**Bare frame for a 3-inch FPV racing drone**

**Who and why**
- Racing pilots and small drone builders fit their own motors, electronics, camera and battery.
- They crash often. They want a light, open frame that takes common parts and comes apart with one key.

**Volume and cost**
- 1,000 frames a year.
- Works cost up to €12, assembled.

**Size and mass**
- Frame 30 g. With 220 g of fitted parts, the aircraft flies at 250 g.
- Up to 180 mm long, 125 mm wide and 32 mm high, without propellers.

**Must fit**
- Four 76.2 mm propellers, with at least 10 mm between neighbouring discs.
- Motors with four M2 holes on a 9 or 12 mm circle.
- Circuit boards 29 mm square, stacked 15 mm high, on a 20 x 20 mm pattern for M3.
- A 5 g camera, 14 mm wide, held by M2 side screws. It tilts 15 to 45 degrees up, with lenses up to 14 mm across that end 14 mm ahead of the pivot.
- Antenna leads of 1.13 to 1.8 mm, with the plug already on.

**Loads**
- Thrust of 2.9 N per motor, with less than 0.5 mm of lift at the motor.
- A crash knock of 200 N on one motor, in free flight, without breaking the frame.
- A 50 N thumb on the middle of the top.
- The antenna support holds against 5 N, yet shifts by hand below 20 N.

**Environment**
- Outdoors, wet grass, and 60 °C in a parked car.

**Maker**
- A small circuit-board shop with desktop filament printers.
- It can't cut carbon-fibre sheet, and its printers don't take rubbery filament.

The designer's answer:

**What the racing brief demands**

Thrust is mild and the crash is not: 200 N on one motor is about 70 times its thrust. On a 250 g aircraft it means 200 / 0.25 = 800 m/s², or about 80 g. The arms therefore decide the frame's strength, and the 30 g target pulls against them. At 1,000 a year and €12 each, a mould costing several thousand euros would take several euros from every frame in the first year, so I look for flat parts and stock hardware.

**1. Placing four propellers around a camera and boards**

Neighbouring rotor centres need at least 76.2 + 10 = 86.2 mm.

- A compact square with 89.5 mm sides satisfies that. But its discs reach about 1 mm past the axes of standoffs placed 31.8 mm ahead and 9.8 mm to the side, where the camera needs them.
- A square with a 160 mm diagonal clears them, but is about 138 mm wide over the same motor pads, against the 125 mm allowed.
- A stretched X keeps the 160 mm diagonal at 34 degrees. The centres are 89.5 mm apart across and 132.6 mm along.

I take the stretched X. The discs clear each other by 13.3 mm and the top plate by more than 4 mm.

**2. One lower plate or four loose arms**

Loose arms are cheaper to replace. Two M3 screws for each add eight screws, about 4.7 g, before any clamp plate. The mass target rules them out. All four arms and the floor are one flat plate, so a broken arm costs the whole plate.

A lighter plate closes the cage above. Four standoffs join the two. The sides stay open for cables and tools.

**3. Which sheet takes the knocks**

Carbon is excluded. Aluminium in the lower plate's outline and thickness would weigh about 21.6 x 2.7 / 1.9 = 30.7 g, over the whole target by itself. Bare woven glass and epoxy, FR4, suits a shop that already drills and routs it. It also insulates, so a chafed motor lead can't short to an arm. Its price is stiffness: about 22 GPa, less than half of carbon's.

**4. Arm section: crash strength against grams**

The arms are 8 mm wide and 3.2 mm thick.

- Section modulus: 8 x 3.2² / 6 = 13.7 mm³.
- Lever from the motor to the end of the parallel arm: about 44 mm.
- At full thrust: 2.9 x 44 / 13.7 = 9 MPa. The arm alone bends 0.17 mm.
- With the body held fast, an arm reaches the laminate's 415 to 480 MPa at 130 to 150 N. Along the weft, where two arms lie, the standard promises only 345 MPa, or 107 N.

In free flight the struck motor's own inertia takes part of the blow. I estimate that an arm then breaks at about 214 N at 415 MPa, but at 178 N at 345 MPa, still to be tested. Sheet of 2.4 mm would save 5.4 g and bring the frame to 29 g, but strength falls with the square of thickness, to about 120 N. I draw 3.2 mm for now; whether to accept the mass is for the client to say.

The arms lie at 36 degrees to the centre line. The plate is cut turned by 45 degrees on the sheet, so that warp and weft run within 9 degrees of them. Cut square, the fibres would lie 36 degrees off and the resin would carry much more shear. The arms turn into the ears with R6 in front and R8 at the rear, where they bend most.

**5. Motor pads for two bolt circles**

Each pad has three radial slots, 2.2 mm wide, that serve both circles. A fourth would leave almost nothing of the edge that faces the frame's end, so I leave it out and that edge stays whole. Each motor is held by three of its four screws. A 4.8 mm hole clears the shaft end.

**6. Height of the cage**

The standoffs are 22 mm long, for the camera's sake. At 20 mm the top plate would lie 9.2 mm above the camera's pivot. A body 14 mm high and deep, with a half-diagonal of 9.9 mm, would meet it near 23 degrees, and a 14 mm lens would stop near 39. At 22 mm the plate lies 22 - 10.8 = 11.2 mm above the pivot, clear of that body. The 15 mm board stack has 7 mm above or below it for grommets and wires. At 25 mm the frame would be 33.5 mm high, over the limit. Stock M3 aluminium standoffs, 5 mm across, weigh 0.83 g each. In steel the four would add about 6 g.

The top plate is 2 mm FR4 with a 3.8 mm spine between two windows. Under a 50 N thumb, the 40 mm spine sees 50 x 40 / 8 / 2.53 = 99 MPa with its ends held, and twice that with them free. Both are well under 415 MPa.

**7. Holding a camera that tilts**

Two printed cheeks clip onto the front standoffs and leave 14 mm between their faces. The buyer's M2 screws clamp the camera through level slots, 10.8 mm above the lower plate, and friction holds the tilt. The top plate is notched in front so that the lens can rise through it.

Rubbery filament is excluded, and PLA softens near 60 °C. PETG stands more heat but barely stretches, so each sleeve is slit and grips as a spring. Once the M2 screws are out, the cheeks swivel outward to release the camera with the top plate still on.

**8. Leading out the antenna**

One printed PETG bar grips both rear standoffs. A closed hole would have to pass the plug. A wedge slot, open below, takes the lead from the side and is meant to jam it. The bar is 5 mm high and slides 17 mm up, which gives access to the slot.

**9. Wires and boards**

The board pattern is centred 4 mm behind the middle. A 29 mm board then ends about 8 mm behind the cheeks and 8 mm ahead of the antenna mount. Motor leads lie on the arms under tape.

**Making 1,000 a year**

- Lower and upper plates: drilled and routed from flat sheet, then tumbled to break the edges. No inside corner is tighter than R1, so a 2 mm cutter makes every opening.
- Cheeks: printed upright with a brim for the narrow foot. Only the screw slot's roof is bridged.
- Antenna mount: printed flat. The lead slot's roof is a short bridge.
- Bought: four M3 x 22 standoffs, four M3 x 8 and four M3 x 6 button-head screws in stainless steel. The screws reach 4.8 and 4 mm into the standoffs.

**Assembly and service**

1. Fix the standoffs to the lower plate with the M3 x 8 screws.
2. Push the cheeks and the antenna mount down the standoffs.
3. For a flying build, fit motors, boards, camera and antenna.
4. Lay on the top plate and fit the M3 x 6 screws crosswise.
5. All eight go in with a medium threadlocker that cures on stainless and anodised threads, and are tightened to about 0.4 N m. One 2 mm hexagon key serves them all.

**Check against the brief**

- Cost: not costed. Flat routed plates, stock hardware and no moulds serve it, but parts and assembly have to be priced against the €12 before release.
- Mass: missed. The frame is about 34.7 g, so 220 g of parts make a 255 g aircraft. The buyer must save nearly 5 g elsewhere. I see no cheap cure, so I ask the client: keep this mass, or take 2.4 mm sheet, at about 29.3 g, with an arm that breaks at about 120 N? That arm would also lift about 0.2 x (3.2 / 2.4)³ = 0.47 mm at full thrust, too near the 0.5 mm limit to pass unmeasured.
- Size: met, 161 x 111 x 30.5 mm of 180 x 125 x 32.
- Propeller gap: met, 13.3 mm against 10.
- Motor patterns: met, with three screws per motor.
- Boards: met, with 22 mm between the plates.
- Battery: not shown. A strap can pass through the top windows, but the spine's hold on it in a crash has to be worked out.
- Camera width and screws: met, 14 mm and 2.2 mm slots.
- Camera tilt: to be tested, above all with a 14 mm lens at 45 degrees and the pivot at the front of its slots. The lens is tightest in the notch about 3.5 mm above its own axis, where it reaches √(7² - 3.5²) = 6.06 mm to the side. It meets the underside of the top plate there 11.2 - 3.5 x √2 = 6.25 mm ahead of the pivot, and the notch is 6.28 mm to the side. That leaves 0.2 mm, which a camera set slightly off centre would use up; if samples touch, the notch must be wider. Lenses up to 12 mm have more than 1 mm. Near 15 degrees, a body 14 mm high and deep needs the pivot at the rear, or its lower corners touch the sleeves.
- Antenna lead and grip: to be tested. I estimate that the mount slides at 8 to 14 N. Outside 5 to 20 N, new or after heat, its bores must change. As drawn, the slot is 0.02 mm too wide to jam a 1.13 mm lead, so its roof must be narrower.
- Thrust: met, about 0.2 mm of lift. Even reckoned to the rear standoff, 53 mm off, it is 0.17 x (53 / 44)³ = 0.3 mm against 0.5.
- 200 N knock: to be tested. The margin is thin, and damage to the surface at an arm's root may start near 140 N. With the body pinned, an arm breaks below 200 N. At 345 MPa it would do so in free flight too, so the order must name a stronger weft, or the arms must be wider.
- 50 N thumb: met, below 200 MPa against 345.
- Weather and 60 °C: to be tested. The clips may relax in heat. Blackened screws could rust in wet grass, so all eight are stainless steel.
- One key: met.

The glass arms also vibrate at a lower frequency than carbon ones would, so the gyro's filtering needs a flight trial. PETG cushions the camera less than a rubbery mount would.

The model below has the 3.2 mm sheet. I hold back its release until the client has chosen the sheet, the cost and the changes named above are settled, and samples have passed the tests still open.

design.py (build123d, millimetres) builds the pieces and their assembly, and ends with product, the parts list, where each made piece names the folder of its shop programs. Its other words: bodies: what moves as one, the first standing still; joints: a tree, each at 0 in the pose drawn; holds_by: the pair that keeps a setting, or hand, or load; stops: copies that meet at the end of a range; order: each copy with the way it comes from, and how far; show: about six seconds of the product at work; carries: the load of its use; yearly: how many are made in a year; spec: the ratings, loads, sizes and flows of such a product; tools: tool points with their payload.

FILE: design.py
"""Frame of a 3-inch FPV racing quadcopter, sold bare: two flat laminate plates, four standoffs and three printed mounts.

The camera end points to -x. The frame stands on the heads of its four lower screws.
"""
import math

from build123d import *


# Outlines are lists of corners: (x, y, radius).

# Frame screws: ISO 7380 button heads, M3
THREAD, PITCH = 3, 0.5
HEAD_D, HEAD_H, HEAD_RIM, HEAD_TOP_D = 5.7, 1.65, 0.25, 2.6
SOCKET_AF, SOCKET_DEPTH = 2, 1.1
SCREW_TIP = 0.35
UPPER_SCREW_L = 6
LOWER_SCREW_L = 8
SCREW_HOLE = 3.2  # close clearance for M3

# Standoffs: the stock round M3 ones of such frames
POST_D, POST_L = 5, 22
POST_THREAD_L = 7  # from each end
POST_CORE_D = THREAD - PITCH  # runs right through
POST_CHAMFER, POST_COUNTERSINK = 0.2, 0.1  # small, to leave the plates a broad seat
FRONT_POST_X, FRONT_POST_Y = -31.8, 9.8
REAR_POST_X, REAR_POST_Y = 31, 5.25
POSTS = [(x, side * y) for x, y in ((FRONT_POST_X, FRONT_POST_Y), (REAR_POST_X, REAR_POST_Y)) for side in (-1, 1)]

# Plates: flat, solid sheet of woven fibre and epoxy, drilled and routed
PLATE_MATERIAL = "FR4"
BOTTOM_T = 3.2
WEAVE_ANGLE = 45  # the bottom plate lies askew on the sheet, so that warp and weft run along its arms
TOP_T = 2
BOTTOM_Z = HEAD_H
DECK_Z = BOTTOM_Z + BOTTOM_T
TOP_Z = DECK_Z + POST_L

# Motor centres: a stretched X
DIAGONAL, DIAGONAL_ANGLE = 160, 34
MOTOR_X = DIAGONAL / 2 * math.cos(math.radians(DIAGONAL_ANGLE))
MOTOR_Y = DIAGONAL / 2 * math.sin(math.radians(DIAGONAL_ANGLE))
FRONT, REAR = -1, 1

# Motor pad, about the motor's centre: x along the arm, y toward the frame's flank
ARM_ANGLE, ARM_W = 36, 8
SHAFT_HOLE = 4.8  # clears the motor's shaft end and clip
BOLT_CIRCLES = (9, 12)  # the M2 motor patterns of the 11xx to 14xx classes
SLOT_W = 2.2  # clearance for M2
SLOT_ANGLES = (-45, 45, 135)  # no fourth slot: the arm's plain edge stays whole
PAD = [(-9.6, ARM_W / 2, 9), (-4, 7.8, 2), (0.3, 5.2, 5), (4.7, 7.7, 2.5), (11.5, 3.5, 30), (19.2, 0, 1.3),
       (11.5, -3.5, 30), (4.7, -7.7, 2.5), (-8.5, -ARM_W / 2, 70)]
PAD_WINDOW = [(6.2, -3.6, 1.5), (14.6, 0, 1), (6.2, 3.6, 1.5)]

# Ear tips and the rear notch, alike on both plates
FRONT_EAR_TIP = (-41.4, 10, 0.3)
REAR_EAR_TIP = (39.3, 5.4, 0.8)
REAR_EAR_HEEL = (32.7, 9.1, 7)
REAR_NOTCH = (29.2, 0, 1.7)

# Body of the bottom plate, right half
WAIST_Y, FRONT_BLEND_R, REAR_BLEND_R = 14.3, 45, 35
CORNER_R = 1.2
FRONT_ROOT_X, REAR_ROOT_X = -34, 30.5  # where the arms turn in to the ears
FRONT_ROOT_R, REAR_ROOT_R = 6, 8  # the arms bend most here
FRONT_EAR_ROOT = (-32.8, 12.7, CORNER_R)
REAR_EAR_ROOT = (29.2, REAR_EAR_HEEL[1], CORNER_R)
BOTTOM_NOTCH = (-26.5, 4.7, 4)  # the crossbar under the camera
OPENING_Y = 5.7
OPENING_FRONT = (-22, 9.3, 2)
OPENING = [(19.6, OPENING_Y, CORNER_R), (-6.5, OPENING_Y, 40), OPENING_FRONT]
STACK_X, STACK_PITCH = 4, 20  # 20 x 20 flight stack, M3 or grommeted M2

# Top plate, right half
TOP_EDGE = [REAR_EAR_TIP, REAR_EAR_HEEL, (13, REAR_EAR_HEEL[1], 150), (-8.3, 10.6, 35), (-22.6, 19.2, 0.8), (-33, 12.5, 20),
            FRONT_EAR_TIP, (-24.7, 4, 5)]
SPINE_W = 3.8
TOP_WINDOW = [(-20.4, SPINE_W / 2, 1.5), (19.6, SPINE_W / 2, 1.8), (19.6, 6.1, 1.8), (-6.5, 7.7, 35), (-20, 13.1, 1.5), (-23.6, 9.5, 1.5)]

# Mounts: printed from filament, standing on their flat undersides
MOUNT_MATERIAL = "PETG"
GRIP = 0.06  # the sleeves are drawn this much under the standoffs; upright bores print 0.1 to 0.2 smaller still
SLEEVE_BORE = POST_D - GRIP
COLLAR_SLIT = 0.6  # a slit makes each sleeve a spring clip, as PETG doesn't stretch like TPU
CHEEK_SLIT = 3  # wide, so that the camera's lower corners swing past the stiff sleeve
CHEEK_SLIT_ANGLE = -70  # toward the camera
LEAD_IN = 0.5

# Camera cheek, about its standoff
CAMERA_W = 14  # nano camera, 14 x 14
SLEEVE_D = 7.3
CHEEK_L, CHEEK_T = 13.2, 2.2
CHEEK_H = 16  # its top lies under the top plate's shoulder
CHEEK_END_R, CHEEK_EDGE_R = 0.9, 0.4
SLEEVE_H = 5.8
CHEEK_SLOPE = [(5.2, CHEEK_H, 2.5), (1.5, 6.4, 3)]
PIVOT_X, PIVOT_Z, PIVOT_TRAVEL = 8, 10.8, 2  # the corners of the camera swing under the top plate
PIVOT_SLOT_W, PIVOT_RECESS_W = 2.2, 4  # the buyer's M2 screws clamp the camera to the cheeks, and so hold its tilt
PIVOT_WEB = 2  # under the screw's head
CHEEK_FACE_Y = CAMERA_W / 2 - FRONT_POST_Y

# Antenna mount, about the middle of the rear standoffs
COLLAR_D, COLLAR_H, COLLAR_EDGE_R = 7.6, 5, 0.3
COLLAR_RELIEF = 0.4  # each bore is drawn out toward the middle, so that the stiff bar between them clears the standoffs
COLLAR_SLIT_Y = REAR_POST_Y - 2  # beside the nose, so that the whole rear of each collar springs
NOSE_BACK, NOSE_L = -4.7, 8
NOSE_ROOT_W, NOSE_TIP_W, NOSE_TIP_H = 5.4, 4, 1.8
NOSE_H, NOSE_SLOPE_X, NOSE_R = 4.6, 4.3, 0.8
COAX_MOUTH, COAX_ROOF, COAX_H = 2, 1, 3.4  # a wedge slot, open below, in which 1.13 to 1.8 mm antenna leads jam


def outline(corners):
    """A closed outline with each corner rounded by its own radius."""
    with BuildSketch(mode=Mode.PRIVATE) as shape:
        Polygon(*[(x, y) for x, y, _ in corners], align=None)
        for x, y, radius in corners:
            if radius:
                fillet(shape.vertices().sort_by_distance((x, y, 0))[0], radius)
    return shape.sketch


def mirrored(corners):
    """The same corners on the other side of the centre line, in the order that carries the outline on."""
    return [(x, -y, radius) for x, y, radius in reversed(corners)]


def on_arm(corners, end):
    """Corners of the motor pad, laid on the right front or right rear arm."""
    c, s = math.cos(math.radians(ARM_ANGLE)), math.sin(math.radians(ARM_ANGLE))
    return [(end * (MOTOR_X + u * c - v * s), MOTOR_Y + u * s + v * c, radius) for u, v, radius in corners]


def arm_blend(end, radius):
    """Where an arm's flank runs into the waist."""
    (x, y, _), = on_arm(PAD[:1], REAR)
    return end * (x - (y - WAIST_Y) / math.tan(math.radians(ARM_ANGLE))), WAIST_Y, radius


def arm_root(root_x, radius):
    """Where an arm's other edge meets an ear."""
    (x, y, _), = on_arm(PAD[-1:], REAR)
    return root_x, y - (x - abs(root_x)) * math.tan(math.radians(ARM_ANGLE)), radius


def make_bottom_plate():
    half = [REAR_EAR_TIP, REAR_EAR_HEEL, REAR_EAR_ROOT, arm_root(REAR_ROOT_X, REAR_ROOT_R), *on_arm(PAD[::-1], REAR),
            arm_blend(REAR, REAR_BLEND_R), arm_blend(FRONT, FRONT_BLEND_R),
            *on_arm(PAD, FRONT), arm_root(FRONT_ROOT_X, FRONT_ROOT_R), FRONT_EAR_ROOT, FRONT_EAR_TIP, BOTTOM_NOTCH]
    inner, outer = (d / 2 for d in BOLT_CIRCLES)
    with BuildPart() as plate:
        with BuildSketch():
            add(outline([REAR_NOTCH, *half, *mirrored(half)]))
            add(outline(OPENING + mirrored(OPENING)), mode=Mode.SUBTRACT)
        extrude(amount=BOTTOM_T)
        # One motor pad, mirrored to the four arms
        with BuildSketch():
            with Locations(Location((MOTOR_X, MOTOR_Y), ARM_ANGLE)):
                Circle(SHAFT_HOLE / 2)
                add(outline(PAD_WINDOW))
                with Locations(*[Rot(Z=angle) * Pos((inner + outer) / 2, 0) for angle in SLOT_ANGLES]):
                    SlotCenterToCenter(outer - inner, SLOT_W)
            mirror(about=Plane.YZ)
            mirror(about=Plane.XZ)
        extrude(amount=BOTTOM_T, dir=(0, 0, 1), mode=Mode.SUBTRACT)
        with Locations((STACK_X, 0)), GridLocations(STACK_PITCH, STACK_PITCH, 2, 2):
            Hole(SCREW_HOLE / 2)
        with Locations(*POSTS):
            Hole(SCREW_HOLE / 2)
    return plate.part


def make_top_plate():
    with BuildPart() as plate:
        with BuildSketch():
            add(outline([REAR_NOTCH, *TOP_EDGE, *mirrored(TOP_EDGE)]))
            add(outline(TOP_WINDOW), mode=Mode.SUBTRACT)
            add(outline(mirrored(TOP_WINDOW)), mode=Mode.SUBTRACT)
        extrude(amount=TOP_T)
        with Locations(*POSTS):
            Hole(SCREW_HOLE / 2)
    return plate.part


def make_standoff():
    with BuildPart() as post:
        Cylinder(POST_D / 2, POST_L, align=(Align.CENTER, Align.CENTER, Align.MIN))
        chamfer(post.edges().filter_by(GeomType.CIRCLE), POST_CHAMFER)
        Hole(POST_CORE_D / 2)
        with Locations(Pos(Z=POST_L), Rot(X=180)):
            CounterSinkHole(THREAD / 2, THREAD / 2 + POST_COUNTERSINK, POST_THREAD_L, counter_sink_angle=90)
    return post.part


def sleeve_bore(height, slit, slit_angle):
    """The room that a standoff takes in a sleeve, with a lead-in at the lower mouth and the slit that lets the sleeve spring."""
    with BuildPart(mode=Mode.PRIVATE) as bore:
        Cylinder(SLEEVE_BORE / 2, height, align=(Align.CENTER, Align.CENTER, Align.MIN))
        Cone(SLEEVE_BORE / 2 + LEAD_IN, SLEEVE_BORE / 2, LEAD_IN, align=(Align.CENTER, Align.CENTER, Align.MIN))
        Box(POST_D, slit, height, rotation=(0, 0, slit_angle), align=(Align.MIN, Align.CENTER, Align.MIN))
    return bore.part


def make_right_cheek():
    radius = SLEEVE_D / 2
    tail = Vector(CHEEK_L, CHEEK_FACE_Y + CHEEK_T)
    tangent = math.atan2(tail.Y, tail.X) + math.acos(radius / tail.length)
    face = Plane.XZ.offset(-CHEEK_FACE_Y).shift_origin((PIVOT_X, CHEEK_FACE_Y, PIVOT_Z))
    half = PIVOT_RECESS_W / 2
    front, back, top = -PIVOT_TRAVEL / 2 - half, CHEEK_L - PIVOT_X + 1, CHEEK_H - PIVOT_Z + 1
    with BuildPart() as cheek:
        # The sleeve, and a wedge that runs back from it to the camera's side
        with BuildSketch() as plan:
            Circle(radius)
            add(outline([(0, CHEEK_FACE_Y, 0), (CHEEK_L, CHEEK_FACE_Y, CHEEK_END_R), (tail.X, tail.Y, CHEEK_END_R),
                         (radius * math.cos(tangent), radius * math.sin(tangent), 0)]))
            fillet(plan.vertices().sort_by_distance((radius / 2, CHEEK_FACE_Y, 0))[0], CHEEK_EDGE_R)
        extrude(amount=CHEEK_H + 1)
        # Low at the sleeve, to leave the lens its view
        with BuildSketch(Plane.XZ):
            add(outline([(-radius - 1, -1, 0), (CHEEK_L + 1, -1, 0), (CHEEK_L + 1, CHEEK_H, 0), *CHEEK_SLOPE, (-radius - 1, SLEEVE_H, 0)]))
        extrude(amount=SLEEVE_D, both=True, mode=Mode.INTERSECT)
        crown = cheek.faces().filter_by(lambda side: side.normal_at().Z > 0.2)
        rim = [edge for edge in crown.edges() if sum(edge in side.edges() for side in crown) == 1]
        fillet(rim, CHEEK_EDGE_R)
        add(sleeve_bore(CHEEK_H, CHEEK_SLIT, CHEEK_SLIT_ANGLE), mode=Mode.SUBTRACT)
        # The slot of the camera screw, and the recess of its head, which is open at top and tail
        with BuildSketch(face):
            SlotCenterToCenter(PIVOT_TRAVEL, PIVOT_SLOT_W)
        extrude(amount=-PIVOT_WEB, mode=Mode.SUBTRACT)
        with BuildSketch(face.offset(-PIVOT_WEB)):
            add(outline([(front, -half, half), (back, -half, 0), (back, top, 0), (front - half, top, 0), (front - half, half, 0), (front, half, 0)]))
        extrude(amount=-SLEEVE_D, mode=Mode.SUBTRACT)
    return cheek.part


def make_left_cheek():
    with BuildPart() as cheek:
        add(mirror(make_right_cheek(), about=Plane.XZ, mode=Mode.PRIVATE))
    return cheek.part


def make_antenna_mount():
    with BuildPart() as mount:
        # The nose that leads the coaxial lead out to the rear
        with BuildSketch():
            half = [(NOSE_L, NOSE_TIP_W / 2, 1), (NOSE_SLOPE_X - 1, NOSE_ROOT_W / 2, 5), (NOSE_BACK, NOSE_ROOT_W / 2, 1.5)]
            add(outline(half + mirrored(half)))
        extrude(amount=NOSE_H)
        slope = math.degrees(math.atan2(NOSE_H - NOSE_TIP_H, NOSE_L - NOSE_SLOPE_X))
        split(bisect_by=Plane(Pos(NOSE_SLOPE_X, 0, NOSE_H) * Rot(Y=slope)), keep=Keep.BOTTOM)
        fillet(mount.edges().filter_by(lambda edge: edge.bounding_box().min.Z > NOSE_TIP_H / 2), NOSE_R)
        # The bar that spans both standoffs
        with BuildSketch():
            SlotCenterToCenter(2 * REAR_POST_Y, COLLAR_D, rotation=90)
        extrude(amount=COLLAR_H)
        fillet(mount.edges().group_by(Axis.Z)[-1], COLLAR_EDGE_R)
        # The oblong bores, each with a lead-in at its lower mouth and a slit to the rear
        with BuildSketch():
            with GridLocations(0, 2 * REAR_POST_Y - COLLAR_RELIEF, 1, 2):
                SlotCenterToCenter(COLLAR_RELIEF, SLEEVE_BORE, rotation=90)
        extrude(amount=COLLAR_H, mode=Mode.SUBTRACT)
        with GridLocations(0, 2 * REAR_POST_Y, 1, 2):
            Cone(SLEEVE_BORE / 2 + LEAD_IN, SLEEVE_BORE / 2, LEAD_IN, align=(Align.CENTER, Align.CENTER, Align.MIN), mode=Mode.SUBTRACT)
        with GridLocations(0, 2 * COLLAR_SLIT_Y, 1, 2):
            Box(COLLAR_D, COLLAR_SLIT, COLLAR_H, align=(Align.MIN, Align.CENTER, Align.MIN), mode=Mode.SUBTRACT)
        # The wedge slot for the lead
        with BuildSketch(Plane.YZ):
            Polygon((-COAX_MOUTH / 2, 0), (COAX_MOUTH / 2, 0), (COAX_ROOF / 2, COAX_H), (-COAX_ROOF / 2, COAX_H), align=None)
        extrude(amount=NOSE_L, both=True, mode=Mode.SUBTRACT)
    return mount.part


def button_screw(length):
    with BuildPart() as screw:
        with BuildSketch(Plane.XZ):
            with BuildLine():
                Polyline((HEAD_TOP_D / 2, HEAD_H), (0, HEAD_H), (0, -length), (THREAD / 2 - SCREW_TIP, -length),
                         (THREAD / 2, SCREW_TIP - length), (THREAD / 2, 0), (HEAD_D / 2, 0), (HEAD_D / 2, HEAD_RIM))
                RadiusArc((HEAD_D / 2, HEAD_RIM), (HEAD_TOP_D / 2, HEAD_H), -HEAD_D / 2)
            make_face()
        revolve(axis=Axis.Z)
        with BuildSketch(Plane.XY.offset(HEAD_H)):
            RegularPolygon(SOCKET_AF / 2, 6, major_radius=False)
        extrude(amount=-SOCKET_DEPTH, mode=Mode.SUBTRACT)
    return screw.part


def make_upper_screw():
    return button_screw(UPPER_SCREW_L)


def make_lower_screw():
    return button_screw(LOWER_SCREW_L)


if __name__ == "__main__":
    standoff, upper_screw, lower_screw = make_standoff(), make_upper_screw(), make_lower_screw()
    assembly = Compound(children=[
        Location((0, 0, BOTTOM_Z)) * make_bottom_plate(),  # Bottom plate-1
        Location((0, 0, TOP_Z)) * make_top_plate(),  # Top plate-1
        *[Location((x, y, DECK_Z)) * standoff for x, y in POSTS],  # Standoff
        *[Location((x, y, BOTTOM_Z), (180, 0, 0)) * lower_screw for x, y in POSTS],  # Lower screw
        *[Location((x, y, TOP_Z + TOP_T)) * upper_screw for x, y in POSTS],  # Upper screw
        Location((FRONT_POST_X, -FRONT_POST_Y, DECK_Z)) * make_left_cheek(),  # Left cheek-1
        Location((FRONT_POST_X, FRONT_POST_Y, DECK_Z)) * make_right_cheek(),  # Right cheek-1
        Location((REAR_POST_X, 0, DECK_Z)) * make_antenna_mount(),  # Antenna mount-1
    ])

BLACK = "#1b1b1e plastic"
RED = "#d0161c plastic"
UP, DOWN = [0, 0, 1], [0, 0, -1]
PAYLOAD_KG = 0.22  # an estimate: the buyer's motors, boards, camera and battery, in an aircraft of 250 g
THRUST_N = 2.9  # one 1404 motor at full throttle
KNOCK_N = 200  # an estimate: a racing crash onto one motor pad, 80 g on the flying aircraft
HAND_N = 50  # an estimate: a thumb on the top plate
EACH = range(1, len(POSTS) + 1)

product = {
    "name": "3-inch FPV racing drone frame",
    "yearly": 1000,
    "pieces": {
        "Bottom plate": {"folder": "bottom_plate", "material": PLATE_MATERIAL, "finish": BLACK},
        "Top plate": {"folder": "top_plate", "material": PLATE_MATERIAL, "finish": BLACK},
        "Standoff": {"bought": f"aluminium round standoff M{THREAD} x {POST_L}, female-female, outside {POST_D}, anodised red",
                     "material": "aluminium 6061-T6", "finish": "#d2122a anodised", "grams": 0.83,
                     "threads": [{"male": False, "d": THREAD, "pitch": PITCH, "from": [0, 0, start], "to": [0, 0, end]}
                                 for start, end in ((0, POST_THREAD_L), (POST_L, POST_L - POST_THREAD_L))]},
        "Left cheek": {"folder": "left_cheek", "material": MOUNT_MATERIAL, "finish": RED},
        "Right cheek": {"folder": "right_cheek", "material": MOUNT_MATERIAL, "finish": RED},
        "Antenna mount": {"folder": "antenna_mount", "material": MOUNT_MATERIAL, "finish": RED},
        "Upper screw": {"bought": f"ISO7380 M{THREAD}x{UPPER_SCREW_L}", "finish": "stainless steel"},
        "Lower screw": {"bought": f"ISO7380 M{THREAD}x{LOWER_SCREW_L}", "finish": "stainless steel"},
    },
    "bodies": {"frame": ["Bottom plate-1"], "left cheek": ["Left cheek-1"], "right cheek": ["Right cheek-1"], "antenna mount": ["Antenna mount-1"]},
    "joints": [
        {"name": "left cheek", "type": "turn-slide", "on": "frame", "moves": "left cheek", "at": [*POSTS[0], DECK_Z], "axis": UP,
         "range": {"slide": [0, POST_L - CHEEK_H]}, "holds_by": ["Left cheek-1", "Standoff-1"]},
        {"name": "right cheek", "type": "turn-slide", "on": "frame", "moves": "right cheek", "at": [*POSTS[1], DECK_Z], "axis": UP,
         "range": {"slide": [0, POST_L - CHEEK_H]}, "holds_by": ["Right cheek-1", "Standoff-2"]},
        {"name": "antenna height", "type": "slide", "on": "frame", "moves": "antenna mount", "at": [*POSTS[2], DECK_Z], "axis": UP,
         "range": [0, POST_L - COLLAR_H], "holds_by": ["Antenna mount-1", "Standoff-3"]},  # it grips both rear standoffs
    ],
    "stops": [{"joint": joint, "at": at, "between": [mount, plate]}
              for joint, mount, height in (("left cheek.slide", "Left cheek-1", CHEEK_H), ("right cheek.slide", "Right cheek-1", CHEEK_H),
                                           ("antenna height", "Antenna mount-1", COLLAR_H))
              for at, plate in ((0, "Bottom plate-1"), (POST_L - height, "Top plate-1"))],
    "show": [
        {"move": {"left cheek.turn": -45, "right cheek.turn": 45}, "seconds": 1.2},
        {"move": {"left cheek.turn": 0, "right cheek.turn": 0}, "seconds": 1.2},
        {"move": {"left cheek.slide": POST_L - CHEEK_H, "right cheek.slide": POST_L - CHEEK_H, "antenna height": POST_L - COLLAR_H}, "seconds": 1.8},
        {"move": {"left cheek.slide": 0, "right cheek.slide": 0, "antenna height": 0}, "seconds": 1.8},
    ],
    "carries": [{"on": ["Bottom plate-1"], "newtons": 4 * THRUST_N}],  # the payload at full throttle
    "tools": [{"on": "Bottom plate-1", "at": [STACK_X, 0, DECK_Z], "payload_kg": PAYLOAD_KG}],
    "spec": {"grams": 30,
             "mates": [["Bottom plate-1", f"holes {STACK_PITCH}"]],
             "loads": [{"on": "Bottom plate-1", "newtons": THRUST_N, "way": UP, "at": [end * MOTOR_X, side * MOTOR_Y, DECK_Z]}
                       for end in (FRONT, REAR) for side in (-1, 1)]
             + [{"on": "Bottom plate-1", "newtons": KNOCK_N, "way": UP, "at": [end * MOTOR_X, MOTOR_Y, BOTTOM_Z]} for end in (FRONT, REAR)]
             + [{"on": "Top plate-1", "newtons": HAND_N, "way": DOWN, "at": [0, 0, TOP_Z + TOP_T]}]},
    "order": [
        {"put": ["Bottom plate-1"]},
        {"put": [f"Standoff-{n}" for n in EACH], "from": UP, "travel": 10},
        {"put": [f"Lower screw-{n}" for n in EACH], "from": DOWN, "travel": LOWER_SCREW_L + 2},
        {"put": ["Left cheek-1", "Right cheek-1"], "from": UP, "travel": POST_L + 2},
        {"put": ["Antenna mount-1"], "from": UP, "travel": POST_L + 2},
        {"put": ["Top plate-1"], "from": UP, "travel": 2 * POST_L},
        {"put": [f"Upper screw-{n}" for n in EACH], "from": UP, "travel": 3 * POST_L},
    ],
}
